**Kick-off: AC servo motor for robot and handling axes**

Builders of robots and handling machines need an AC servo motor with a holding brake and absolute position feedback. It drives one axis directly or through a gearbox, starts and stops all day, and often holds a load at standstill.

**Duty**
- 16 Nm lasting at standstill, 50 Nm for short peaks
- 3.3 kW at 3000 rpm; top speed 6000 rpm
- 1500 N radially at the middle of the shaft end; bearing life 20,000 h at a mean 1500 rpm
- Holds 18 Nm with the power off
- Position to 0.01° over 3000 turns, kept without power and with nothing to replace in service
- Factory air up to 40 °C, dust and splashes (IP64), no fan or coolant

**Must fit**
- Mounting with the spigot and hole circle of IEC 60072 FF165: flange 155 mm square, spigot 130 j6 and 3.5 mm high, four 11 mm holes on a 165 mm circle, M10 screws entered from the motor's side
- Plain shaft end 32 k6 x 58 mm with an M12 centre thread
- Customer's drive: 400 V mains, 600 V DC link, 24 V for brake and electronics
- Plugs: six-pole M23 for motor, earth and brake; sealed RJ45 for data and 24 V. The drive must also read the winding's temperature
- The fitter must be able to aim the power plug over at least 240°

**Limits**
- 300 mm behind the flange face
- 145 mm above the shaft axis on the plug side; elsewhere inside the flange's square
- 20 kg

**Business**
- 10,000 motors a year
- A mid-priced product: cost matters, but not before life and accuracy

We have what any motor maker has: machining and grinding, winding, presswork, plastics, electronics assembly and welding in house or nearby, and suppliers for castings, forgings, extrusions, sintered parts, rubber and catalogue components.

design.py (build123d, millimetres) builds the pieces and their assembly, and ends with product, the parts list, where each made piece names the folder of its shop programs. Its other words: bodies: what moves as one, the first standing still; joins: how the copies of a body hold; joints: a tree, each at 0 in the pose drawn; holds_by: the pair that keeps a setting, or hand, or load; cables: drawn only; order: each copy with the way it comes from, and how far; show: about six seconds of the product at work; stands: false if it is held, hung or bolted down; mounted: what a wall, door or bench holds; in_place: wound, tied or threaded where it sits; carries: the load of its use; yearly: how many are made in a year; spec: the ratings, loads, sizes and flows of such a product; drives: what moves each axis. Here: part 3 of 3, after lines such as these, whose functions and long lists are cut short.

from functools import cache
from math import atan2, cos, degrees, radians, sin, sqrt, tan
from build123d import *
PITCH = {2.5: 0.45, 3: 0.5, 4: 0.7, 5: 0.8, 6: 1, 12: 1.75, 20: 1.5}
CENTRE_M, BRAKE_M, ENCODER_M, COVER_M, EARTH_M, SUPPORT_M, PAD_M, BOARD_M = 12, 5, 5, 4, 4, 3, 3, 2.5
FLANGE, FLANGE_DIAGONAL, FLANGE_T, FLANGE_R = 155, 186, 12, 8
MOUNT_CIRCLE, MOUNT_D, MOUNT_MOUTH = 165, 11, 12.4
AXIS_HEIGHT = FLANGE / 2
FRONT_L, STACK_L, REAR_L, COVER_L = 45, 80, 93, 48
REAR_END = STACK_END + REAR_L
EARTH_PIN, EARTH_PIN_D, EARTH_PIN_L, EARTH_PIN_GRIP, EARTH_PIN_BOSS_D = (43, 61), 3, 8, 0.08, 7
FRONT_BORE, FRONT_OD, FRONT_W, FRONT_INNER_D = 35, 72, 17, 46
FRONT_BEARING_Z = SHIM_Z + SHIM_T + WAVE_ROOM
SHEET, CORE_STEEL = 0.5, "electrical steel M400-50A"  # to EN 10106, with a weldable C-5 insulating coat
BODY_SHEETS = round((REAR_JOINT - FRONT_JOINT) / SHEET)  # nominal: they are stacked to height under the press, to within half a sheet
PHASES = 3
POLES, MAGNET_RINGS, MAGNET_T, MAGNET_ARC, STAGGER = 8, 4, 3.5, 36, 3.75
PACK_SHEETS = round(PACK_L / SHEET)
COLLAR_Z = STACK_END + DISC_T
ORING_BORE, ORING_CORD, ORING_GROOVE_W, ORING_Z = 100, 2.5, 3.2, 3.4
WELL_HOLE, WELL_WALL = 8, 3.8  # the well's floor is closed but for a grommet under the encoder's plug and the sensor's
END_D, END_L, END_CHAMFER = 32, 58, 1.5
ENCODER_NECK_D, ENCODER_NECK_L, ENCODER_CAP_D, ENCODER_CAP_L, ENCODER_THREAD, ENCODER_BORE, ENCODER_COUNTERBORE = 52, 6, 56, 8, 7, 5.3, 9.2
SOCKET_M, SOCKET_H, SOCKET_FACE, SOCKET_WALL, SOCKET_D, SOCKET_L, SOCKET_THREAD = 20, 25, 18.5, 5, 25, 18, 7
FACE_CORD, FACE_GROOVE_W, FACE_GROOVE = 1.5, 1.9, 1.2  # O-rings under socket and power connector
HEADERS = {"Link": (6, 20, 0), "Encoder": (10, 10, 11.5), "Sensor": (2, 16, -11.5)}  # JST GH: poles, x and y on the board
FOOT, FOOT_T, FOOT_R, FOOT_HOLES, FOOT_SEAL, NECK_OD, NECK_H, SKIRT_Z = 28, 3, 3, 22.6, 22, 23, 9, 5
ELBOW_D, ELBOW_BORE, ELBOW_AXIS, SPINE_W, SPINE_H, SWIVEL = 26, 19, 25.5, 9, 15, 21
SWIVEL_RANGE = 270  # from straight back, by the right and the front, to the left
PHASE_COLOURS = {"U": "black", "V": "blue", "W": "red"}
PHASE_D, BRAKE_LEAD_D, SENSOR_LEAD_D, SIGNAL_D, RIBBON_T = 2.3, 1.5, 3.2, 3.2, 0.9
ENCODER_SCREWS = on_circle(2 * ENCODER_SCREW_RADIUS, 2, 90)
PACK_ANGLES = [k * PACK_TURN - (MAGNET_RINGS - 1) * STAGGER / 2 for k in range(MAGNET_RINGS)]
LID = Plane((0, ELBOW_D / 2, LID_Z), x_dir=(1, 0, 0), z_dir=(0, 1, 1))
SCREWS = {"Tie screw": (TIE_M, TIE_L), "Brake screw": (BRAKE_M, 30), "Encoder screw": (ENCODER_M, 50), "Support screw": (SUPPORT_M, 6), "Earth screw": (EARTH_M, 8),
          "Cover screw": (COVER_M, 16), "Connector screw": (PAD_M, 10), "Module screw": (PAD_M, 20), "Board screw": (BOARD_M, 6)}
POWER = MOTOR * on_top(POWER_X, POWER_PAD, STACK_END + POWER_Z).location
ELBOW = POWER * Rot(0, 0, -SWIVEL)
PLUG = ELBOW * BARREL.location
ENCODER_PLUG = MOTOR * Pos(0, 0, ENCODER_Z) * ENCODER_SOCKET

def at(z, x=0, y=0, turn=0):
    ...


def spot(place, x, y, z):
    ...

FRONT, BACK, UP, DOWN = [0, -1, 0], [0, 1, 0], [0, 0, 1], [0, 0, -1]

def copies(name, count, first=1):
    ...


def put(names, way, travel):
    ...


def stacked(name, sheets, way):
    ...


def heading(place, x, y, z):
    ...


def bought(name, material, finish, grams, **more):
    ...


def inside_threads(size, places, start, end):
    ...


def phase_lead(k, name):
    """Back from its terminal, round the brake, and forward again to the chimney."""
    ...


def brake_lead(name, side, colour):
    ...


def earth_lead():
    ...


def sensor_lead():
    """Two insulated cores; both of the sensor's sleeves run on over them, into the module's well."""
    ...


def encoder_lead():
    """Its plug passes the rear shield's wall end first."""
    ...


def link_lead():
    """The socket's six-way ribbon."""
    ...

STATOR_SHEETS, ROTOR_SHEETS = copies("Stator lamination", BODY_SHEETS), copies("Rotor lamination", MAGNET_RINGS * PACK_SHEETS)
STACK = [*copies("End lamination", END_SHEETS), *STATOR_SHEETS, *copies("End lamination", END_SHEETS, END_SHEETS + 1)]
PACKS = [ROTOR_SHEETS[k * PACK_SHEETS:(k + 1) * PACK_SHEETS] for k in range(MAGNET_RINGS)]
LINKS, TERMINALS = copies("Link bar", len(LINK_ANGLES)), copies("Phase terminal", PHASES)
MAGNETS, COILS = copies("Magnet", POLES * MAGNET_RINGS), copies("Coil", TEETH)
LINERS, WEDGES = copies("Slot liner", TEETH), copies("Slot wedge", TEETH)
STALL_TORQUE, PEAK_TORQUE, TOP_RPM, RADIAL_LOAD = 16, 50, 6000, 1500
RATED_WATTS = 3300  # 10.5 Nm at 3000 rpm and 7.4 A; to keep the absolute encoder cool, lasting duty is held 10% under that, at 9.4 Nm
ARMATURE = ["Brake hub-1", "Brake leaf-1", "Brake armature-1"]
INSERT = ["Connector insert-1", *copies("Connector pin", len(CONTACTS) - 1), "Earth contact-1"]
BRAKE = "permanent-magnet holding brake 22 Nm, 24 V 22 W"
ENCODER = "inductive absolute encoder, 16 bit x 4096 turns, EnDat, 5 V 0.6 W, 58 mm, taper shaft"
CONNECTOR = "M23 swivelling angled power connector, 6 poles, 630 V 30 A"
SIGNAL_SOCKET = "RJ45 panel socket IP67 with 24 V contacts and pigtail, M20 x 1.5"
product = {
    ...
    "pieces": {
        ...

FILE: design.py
        "Brake magnet": bought(BRAKE, "NdFeB", "nickel", 68),
        "Brake armature": bought(BRAKE, "mild steel S235", "steel", 260),
        "Brake leaf": bought(BRAKE, "spring steel", "blackened steel", 9),
        "Brake hub": bought(BRAKE, "steel C45", "blackened steel", 305),
        "Encoder body": bought(ENCODER, "aluminium 6061-T6", "aluminium", 170, threads=inside_threads(SUPPORT_M, ENCODER_SCREWS, 0, ENCODER_THREAD)),
        "Encoder shaft": bought(ENCODER, "stainless steel 304", "stainless steel", 35),
        "Connector foot": bought(CONNECTOR, "zinc", "zinc steel", 18),
        "Connector elbow": bought(CONNECTOR, "zinc", "zinc steel", 62),
        "Connector lid": bought(CONNECTOR, "zinc", "zinc steel", 28),
        "Connector insert": bought(CONNECTOR, "PA6-GF30 V0", "black plastic", 4),
        "Connector pin": bought(CONNECTOR, "brass C360", "brass", 0.6),
        "Earth contact": bought(CONNECTOR, "brass C360", "brass", 0.6),
        "Dust cap": bought("M23 push-on protective cap", "LDPE", "black plastic", 2, flexible=True),
        "Signal jack": bought(SIGNAL_SOCKET, "PBT-GF30 V0", "black plastic", 4),
        "Signal socket": bought(SIGNAL_SOCKET, "zinc", "nickel", 26,
                                threads=[{"male": True, "d": SOCKET_M, "pitch": PITCH[SOCKET_M], "from": [0, 0, 0], "to": [0, 0, -SOCKET_THREAD]}]),

        **{f"{name} header": bought(f"JST GH board connector BM{poles:02d}B-GHS-TBT, 50 V 1 A, 105 C", "PA6-GF30 V0", "white plastic", 0.05 + poles / 50) for name, (poles, _, _) in HEADERS.items()},
        **{f"{name} plug": bought(f"JST GH crimp plug GHR-{poles:02d}V-S, 50 V 1 A, 105 C", "PBT-GF30 V0", "white plastic", 0.05 + poles / 40) for name, (poles, _, _) in HEADERS.items()},
        "Grommet": bought("thin-wall cable grommet for a 10 mm hole and a 4.5 mm wall", "silicone", "black rubber", 0.3, flexible=True),
        "Well grommet": bought(f"split cable grommet for a {SIGNAL_D} mm lead and an {WELL_HOLE} mm hole", "silicone", "black rubber", 0.3, flexible=True),
        "Earth lug": bought("ring terminal DIN 46234 4-2.5", "copper", "tin", 1),
        "Cover O-ring": {"bought": f"ORING {ORING_BORE}x{ORING_CORD}", "material": "rubber FKM"},  # fitted with PFPE grease
        "Socket O-ring": {"bought": f"ORING {SOCKET_M}x{FACE_CORD}", "material": "rubber FKM"},
        "Connector O-ring": {"bought": f"ORING {FOOT_SEAL}x{FACE_CORD}", "material": "rubber FKM"},
        "Earth pin": bought(f"slotted spring pin ISO 8752 {EARTH_PIN_D} x {EARTH_PIN_L}, bright", "spring steel", "steel", 0.3),
        # Grade 8.8; all but the earth screw go in with threadlocker, which the joins leave out
        **{name: {"bought": f"ISO4762 M{size}x{length}"} for name, (size, length) in SCREWS.items()},
    },
    "bodies": {
        "housing": ["Front shield-1"],
        "rotor": ["Shaft-1", *ROTOR_SHEETS, *copies("Rotor disc", 2), *MAGNETS, "Rotor band-1", *copies("Balancing putty", 2), "Front inner ring-1", "Rear inner ring-1",
                  "Inner shim-1", "Shaft circlip-1", "Brake shim-1", "Key-1", *ARMATURE, "Encoder shaft-1", "Encoder screw-1"],
        "elbow": ["Connector elbow-1", "Connector lid-1", *INSERT, "Dust cap-1"],
    },
    "joins": [
        # Eight laser seams run across the edges of all the stator's sheets, and make them one earthed core
        *[[a, b, "weld"] for a, b in zip(STACK, STACK[1:])],
        ["Earth pin-1", "Front shield-1", "press"], ["Earth pin-2", "Rear shield-1", "press"],
        *[[name, sheet, "press"] for name, way in (("Earth pin-1", 1), ("Earth pin-2", -1)) for sheet in STATOR_SHEETS[::way][:round(EARTH_PIN_L / 2 / SHEET) - 1]],
        # Each coil's stripped ends are soldered into its two bars with an iron and tin-silver
        *[[bar, COILS[k + step], "solder"] for k, bar in enumerate(LINKS) for step in (0, PHASES)],
        *[["Star bar-1", name, "solder"] for name in COILS[:PHASES]],
        *[[a, b, "solder"] for a, b in zip(TERMINALS, reversed(COILS))],
        # The impregnating resin joins all that lies in the slots and on the coils' ends, and seals the stack; registers and joint faces are kept bare
        ["End insulator-1", STACK[0], "glue"], ["End insulator-2", STACK[-1], "glue"],
        *[[piece, STATOR_SHEETS[BODY_SHEETS // 2], "glue"] for piece in LINERS],
        *[[name, "End insulator-2", "glue"] for name in (*COILS, "Connection ring-1")],
        *[[a, b, "glue"] for a, b in zip(WEDGES, LINERS)],
        ["Temperature sensor-1", COILS[0], "glue"], ["Lead guard-1", "Connection ring-1", "glue"],
        # The sheets of a rotor pack are bonded face to face as they leave the die, and go on to the knurl as one block
        *[[a, b, "glue"] for pack in PACKS for a, b in zip(pack, pack[1:])],
        *[[name, "Shaft-1", "press"] for name in (*ROTOR_SHEETS, *copies("Rotor disc", 2))],
        *[[name, PACKS[k // POLES][PACK_SHEETS // 2], "glue"] for k, name in enumerate(MAGNETS)],
        ["Rotor band-1", MAGNETS[0], "glue"],  # it cures on to all the magnets
        ["Balancing putty-1", "Rotor disc-1", "glue"], ["Balancing putty-2", "Rotor disc-2", "glue"],
        *[[name, "Shaft-1", "press"] for name in ("Front inner ring-1", "Rear inner ring-1", "Brake hub-1")],
        *[[f"{name} header-1", "Signal board-1", "solder"] for name in HEADERS],
        *[[f"{name} plug-1", f"{name} header-1", "snap"] for name in HEADERS],
        ["Encoder plug-2", "Encoder body-1", "snap"],
        ["Dust cap-1", "Connector elbow-1", "press"],
        ["Rating label-1", "Rear shield-1", "glue"],
        # The tie screws draw the bare joint faces together, metal on metal; anaerobic sealant fills only their roughness
        ["Front shield-1", STATOR_SHEETS[0], "glue"], ["Rear shield-1", STATOR_SHEETS[-1], "glue"],
    ],
    "joints": [{"name": "shaft", "type": "hinge", "on": "housing", "moves": "rotor", "at": [0, FRONT_BEARING_Z + FRONT_W / 2, AXIS_HEIGHT], "axis": BACK},
               {"name": "swivel", "type": "hinge", "on": "housing", "moves": "elbow", "at": list(spot(POWER, 0, 0, (SKIRT_Z + NECK_H) / 2)), "axis": DOWN,
                "range": [-SWIVEL, SWIVEL_RANGE - SWIVEL], "holds_by": ["Connector elbow-1", "Connector foot-1"]}],
    # Lasting torque falls from 16 Nm at standstill to 10.5 Nm at the rated 3000 rpm, and 6000 rpm needs a weakened field
    "drives": [{"joint": "shaft", "by": [COILS[0], MAGNETS[0]], "rated": STALL_TORQUE, "peak": PEAK_TORQUE, "speed": TOP_RPM * 360 / 60, "brake": True}],
    # Rails, all from the drive in its cabinet, which also holds the stop circuit:
    #   U, V, W: 600 V link, 7.4 A at rated speed, 10.4 A at stall, 37 A for seconds; connector pins 1, 2 and 6, leads of 1.5 mm2, four coils a phase in series by bars of 2.9 mm2, star bar
    #   Brake: 24 V 0.9 A from the drive's brake output; connector pins 4 (+) and 5 (-), leads of 0.5 mm2
    #   Earth: the leading contact between pins 2 and 4, 1.5 mm2, to the lug on the rear shield; on by the earth pins and weld seams to stack and front shield
    #   Signal: 24 V 0.15 A through the RJ45 socket to J1 of the board, whose two step-down converters make 5 V 0.3 A and 3.3 V 0.2 A
    #   Encoder: 5 V 0.12 A, EnDat and sine signals, on J2; temperature sensor: 1 mA, on J3, safely separated from the winding by its two sleeves
    # The drive limits each current, and shuts off when the temperature sensor reads too hot
    "cables": [
        *[phase_lead(k, name) for k, name in enumerate(PHASE_COLOURS)],
        brake_lead("Brake +", 1, "red"), brake_lead("Brake -", -1, "black"), earth_lead(),
        sensor_lead(), encoder_lead(), link_lead(),
    ],
    "order": [
        stacked("stack", STACK, BACK),  # on a mandrel in the bore: pressed to height, welded, and both registers ground
        {"group": "stator", "steps": [
            {"put": ["@stack"]},
            put(LINERS, BACK, 90),  # each goes in pinched on a mandrel, and springs open against its slot's walls
            put("End insulator-1", FRONT, 15), put("End insulator-2", BACK, 15),
            {"put": COILS, "in_place": "wound"},
            put(WEDGES, FRONT, 100),
            put("Temperature sensor-1", BACK, 40), put("Connection ring-1", BACK, 15),
            put([*LINKS, "Star bar-1", *TERMINALS], BACK, 10), put("Lead guard-1", BACK, 15)]},
        *[stacked(f"pack {k}", pack, FRONT) for k, pack in enumerate(PACKS, 1)],
        {"group": "rotor", "steps": [
            {"put": ["Shaft-1"]},
            *[put(name, FRONT, COLLAR_Z + END_L + 2) for name in ("Rotor disc-1", *[f"@pack {k + 1}" for k in range(MAGNET_RINGS)], "Rotor disc-2")],
            # The magnets go between the ribs unmagnetised; the rotor is magnetised once it is banded
            *[put(name, heading(at(0, turn=PACK_ANGLES[k // POLES] + 360 * k / POLES), 1, 0, 0), 15) for k, name in enumerate(MAGNETS)],
            {"put": ["Rotor band-1"], "in_place": "wound"},
            put("Balancing putty-1", BACK, 100), put("Balancing putty-2", FRONT, 120)]},
        {"group": "rear end", "steps": [
            {"put": ["Rear shield-1"]},
            put("Earth pin-2", FRONT, 20), put("Grommet-1", BACK, 15), put(copies("Well grommet", 2), UP, 25),
            put(["Rear outer ring-1", "Rear inner ring-1"], BACK, 35), put("Outer shim-1", BACK, 20), put("Rear circlip-1", BACK, 20),
            put(["Brake body-1", "Brake potting-1", "Brake coil-1", "Brake magnet-1"], FRONT, 80),
            put(copies("Brake screw", 4), BACK, 45)]},
        {"group": "encoder", "steps": [
            {"put": ["Encoder body-1", "Encoder shaft-1"]},
            put(copies("Support spacer", 2), FRONT, 20), put("Torque support-1", FRONT, 20), put(copies("Support screw", 2), FRONT, 25)]},
        {"group": "socket", "steps": [{"put": ["Signal socket-1", "Signal jack-1"]}, put("Socket O-ring-1", FRONT, 12)]},
        {"group": "board", "steps": [
            {"put": ["Signal board-1"]},
            put("Link header-1", UP, 5), put(["Encoder header-1", "Sensor header-1"], DOWN, 5),
            put("Link plug-1", UP, 8)]},  # it hangs on the socket's ribbon, and is plugged in once the socket is screwed home
        {"group": "module", "steps": [
            {"put": ["Module shell-1"]},
            put("@socket", BACK, 15), put("@board", DOWN, 15), put(copies("Board screw", 3), DOWN, 15),
            put(["Encoder plug-1", "Sensor plug-1"], DOWN, 8)]},  # they hang on the motor's leads, and are plugged in just above the pad
        {"group": "front end", "steps": [{"put": ["Front shield-1"]}, put("Earth pin-1", BACK, 20)]},
        # The motor is built on its rotor, so that an anvil backs the shaft itself at every press: first under its rear end, for the front bearing
        {"put": ["@rotor"]},
        put("@front end", FRONT, 115),
        put(["Front outer ring-1", "Front inner ring-1", *copies("Bearing seal", 2)], FRONT, 95),
        put("Wave spring-1", FRONT, 80), put("Shim-1", FRONT, 80), put("Front circlip-1", FRONT, 80),
        # Turned over, it stands with its drive end on the anvil, for brake hub and rear bearing; a ring round the spigot carries the flange
        # With a centre in the shaft's rear end, the stator comes down on guide rods in the tie screws' holes
        put("@stator", BACK, 200),
        put("Brake shim-1", BACK, 75), {"put": ["Key-1"], "path": [[0, 0, 10], [0, 70, 0]]}, put(ARMATURE, BACK, 75),
        # A guide pin in the encoder's cone, as thick as the journal, leads the rear bearing on; a sleeve presses on both its rings
        put("@rear end", BACK, 110),
        put(copies("Sealing washer", 4), BACK, 100), put(copies("Tie screw", 4), BACK, 200),
        put("Inner shim-1", BACK, 20), put("Shaft circlip-1", BACK, 20),
        put("Earth lug-1", BACK, 10), put("Earth washer-1", BACK, 10), put("Earth screw-1", BACK, 15),
        put("Connector O-ring-1", UP, 10), put("Connector foot-1", UP, 10), put(copies("Connector screw", 4), UP, 20),
        put("@encoder", BACK, 25), put("Encoder screw-1", BACK, 50), put(copies("Support screw", 2, 3), BACK, 45),
        put("Module gasket-1", UP, 20), put(copies("Module washer", 4), UP, 20), put("@module", UP, 25), put(copies("Module screw", 4), UP, 50),
        put("Connector elbow-1", UP, 40),  # the elbow comes on its foot and is swung aside for each screw
        # The crimped leads come out of the elbow's open corner, and are clipped into the insert there
        put(INSERT, heading(PLUG, 0, 0, -1), 65), put("Connector lid-1", heading(ELBOW * LID.location, 0, 0, 1), 20),
        put("Dust cap-1", heading(PLUG, 0, 0, 1), 40),
        put("Encoder plug-2", heading(ENCODER_PLUG, 0, 0, 1), 10),
        put("Cover O-ring-1", BACK, 45), put("Encoder cover-1", BACK, 50), put(copies("Cover screw", 4), BACK, 60),
        put("Rating label-1", [1, 0, 0], 10),
    ],
    "show": [{"move": {"shaft": 90}, "seconds": 0.8}, {"move": {"shaft": 270}, "seconds": 1}, {"move": {"shaft": -180}, "seconds": 1.4},
             {"move": {"shaft": 1080}, "seconds": 3, "steady": True}],
    "carries": [{"on": ["Shaft-1"], "newtons": RADIAL_LOAD}],
    "stands": False,
    "mounted": ["Front shield-1"],
    "spec": {"size": [FLANGE, END_L + REAR_END + COVER_L, None], "grams": 18000, "volts": 400, "watts": RATED_WATTS, "ip": 64,
             "mates": [["Front shield-1", f"PCD {MOUNT_CIRCLE}"], ["Shaft-1", f"M{CENTRE_M}"]],
             "loads": [{"on": "Shaft-1", "newtons": RADIAL_LOAD, "way": DOWN, "at": [0, -END_L / 2, AXIS_HEIGHT]}, {"joint": "shaft", "newton_metres": PEAK_TORQUE}]},
}
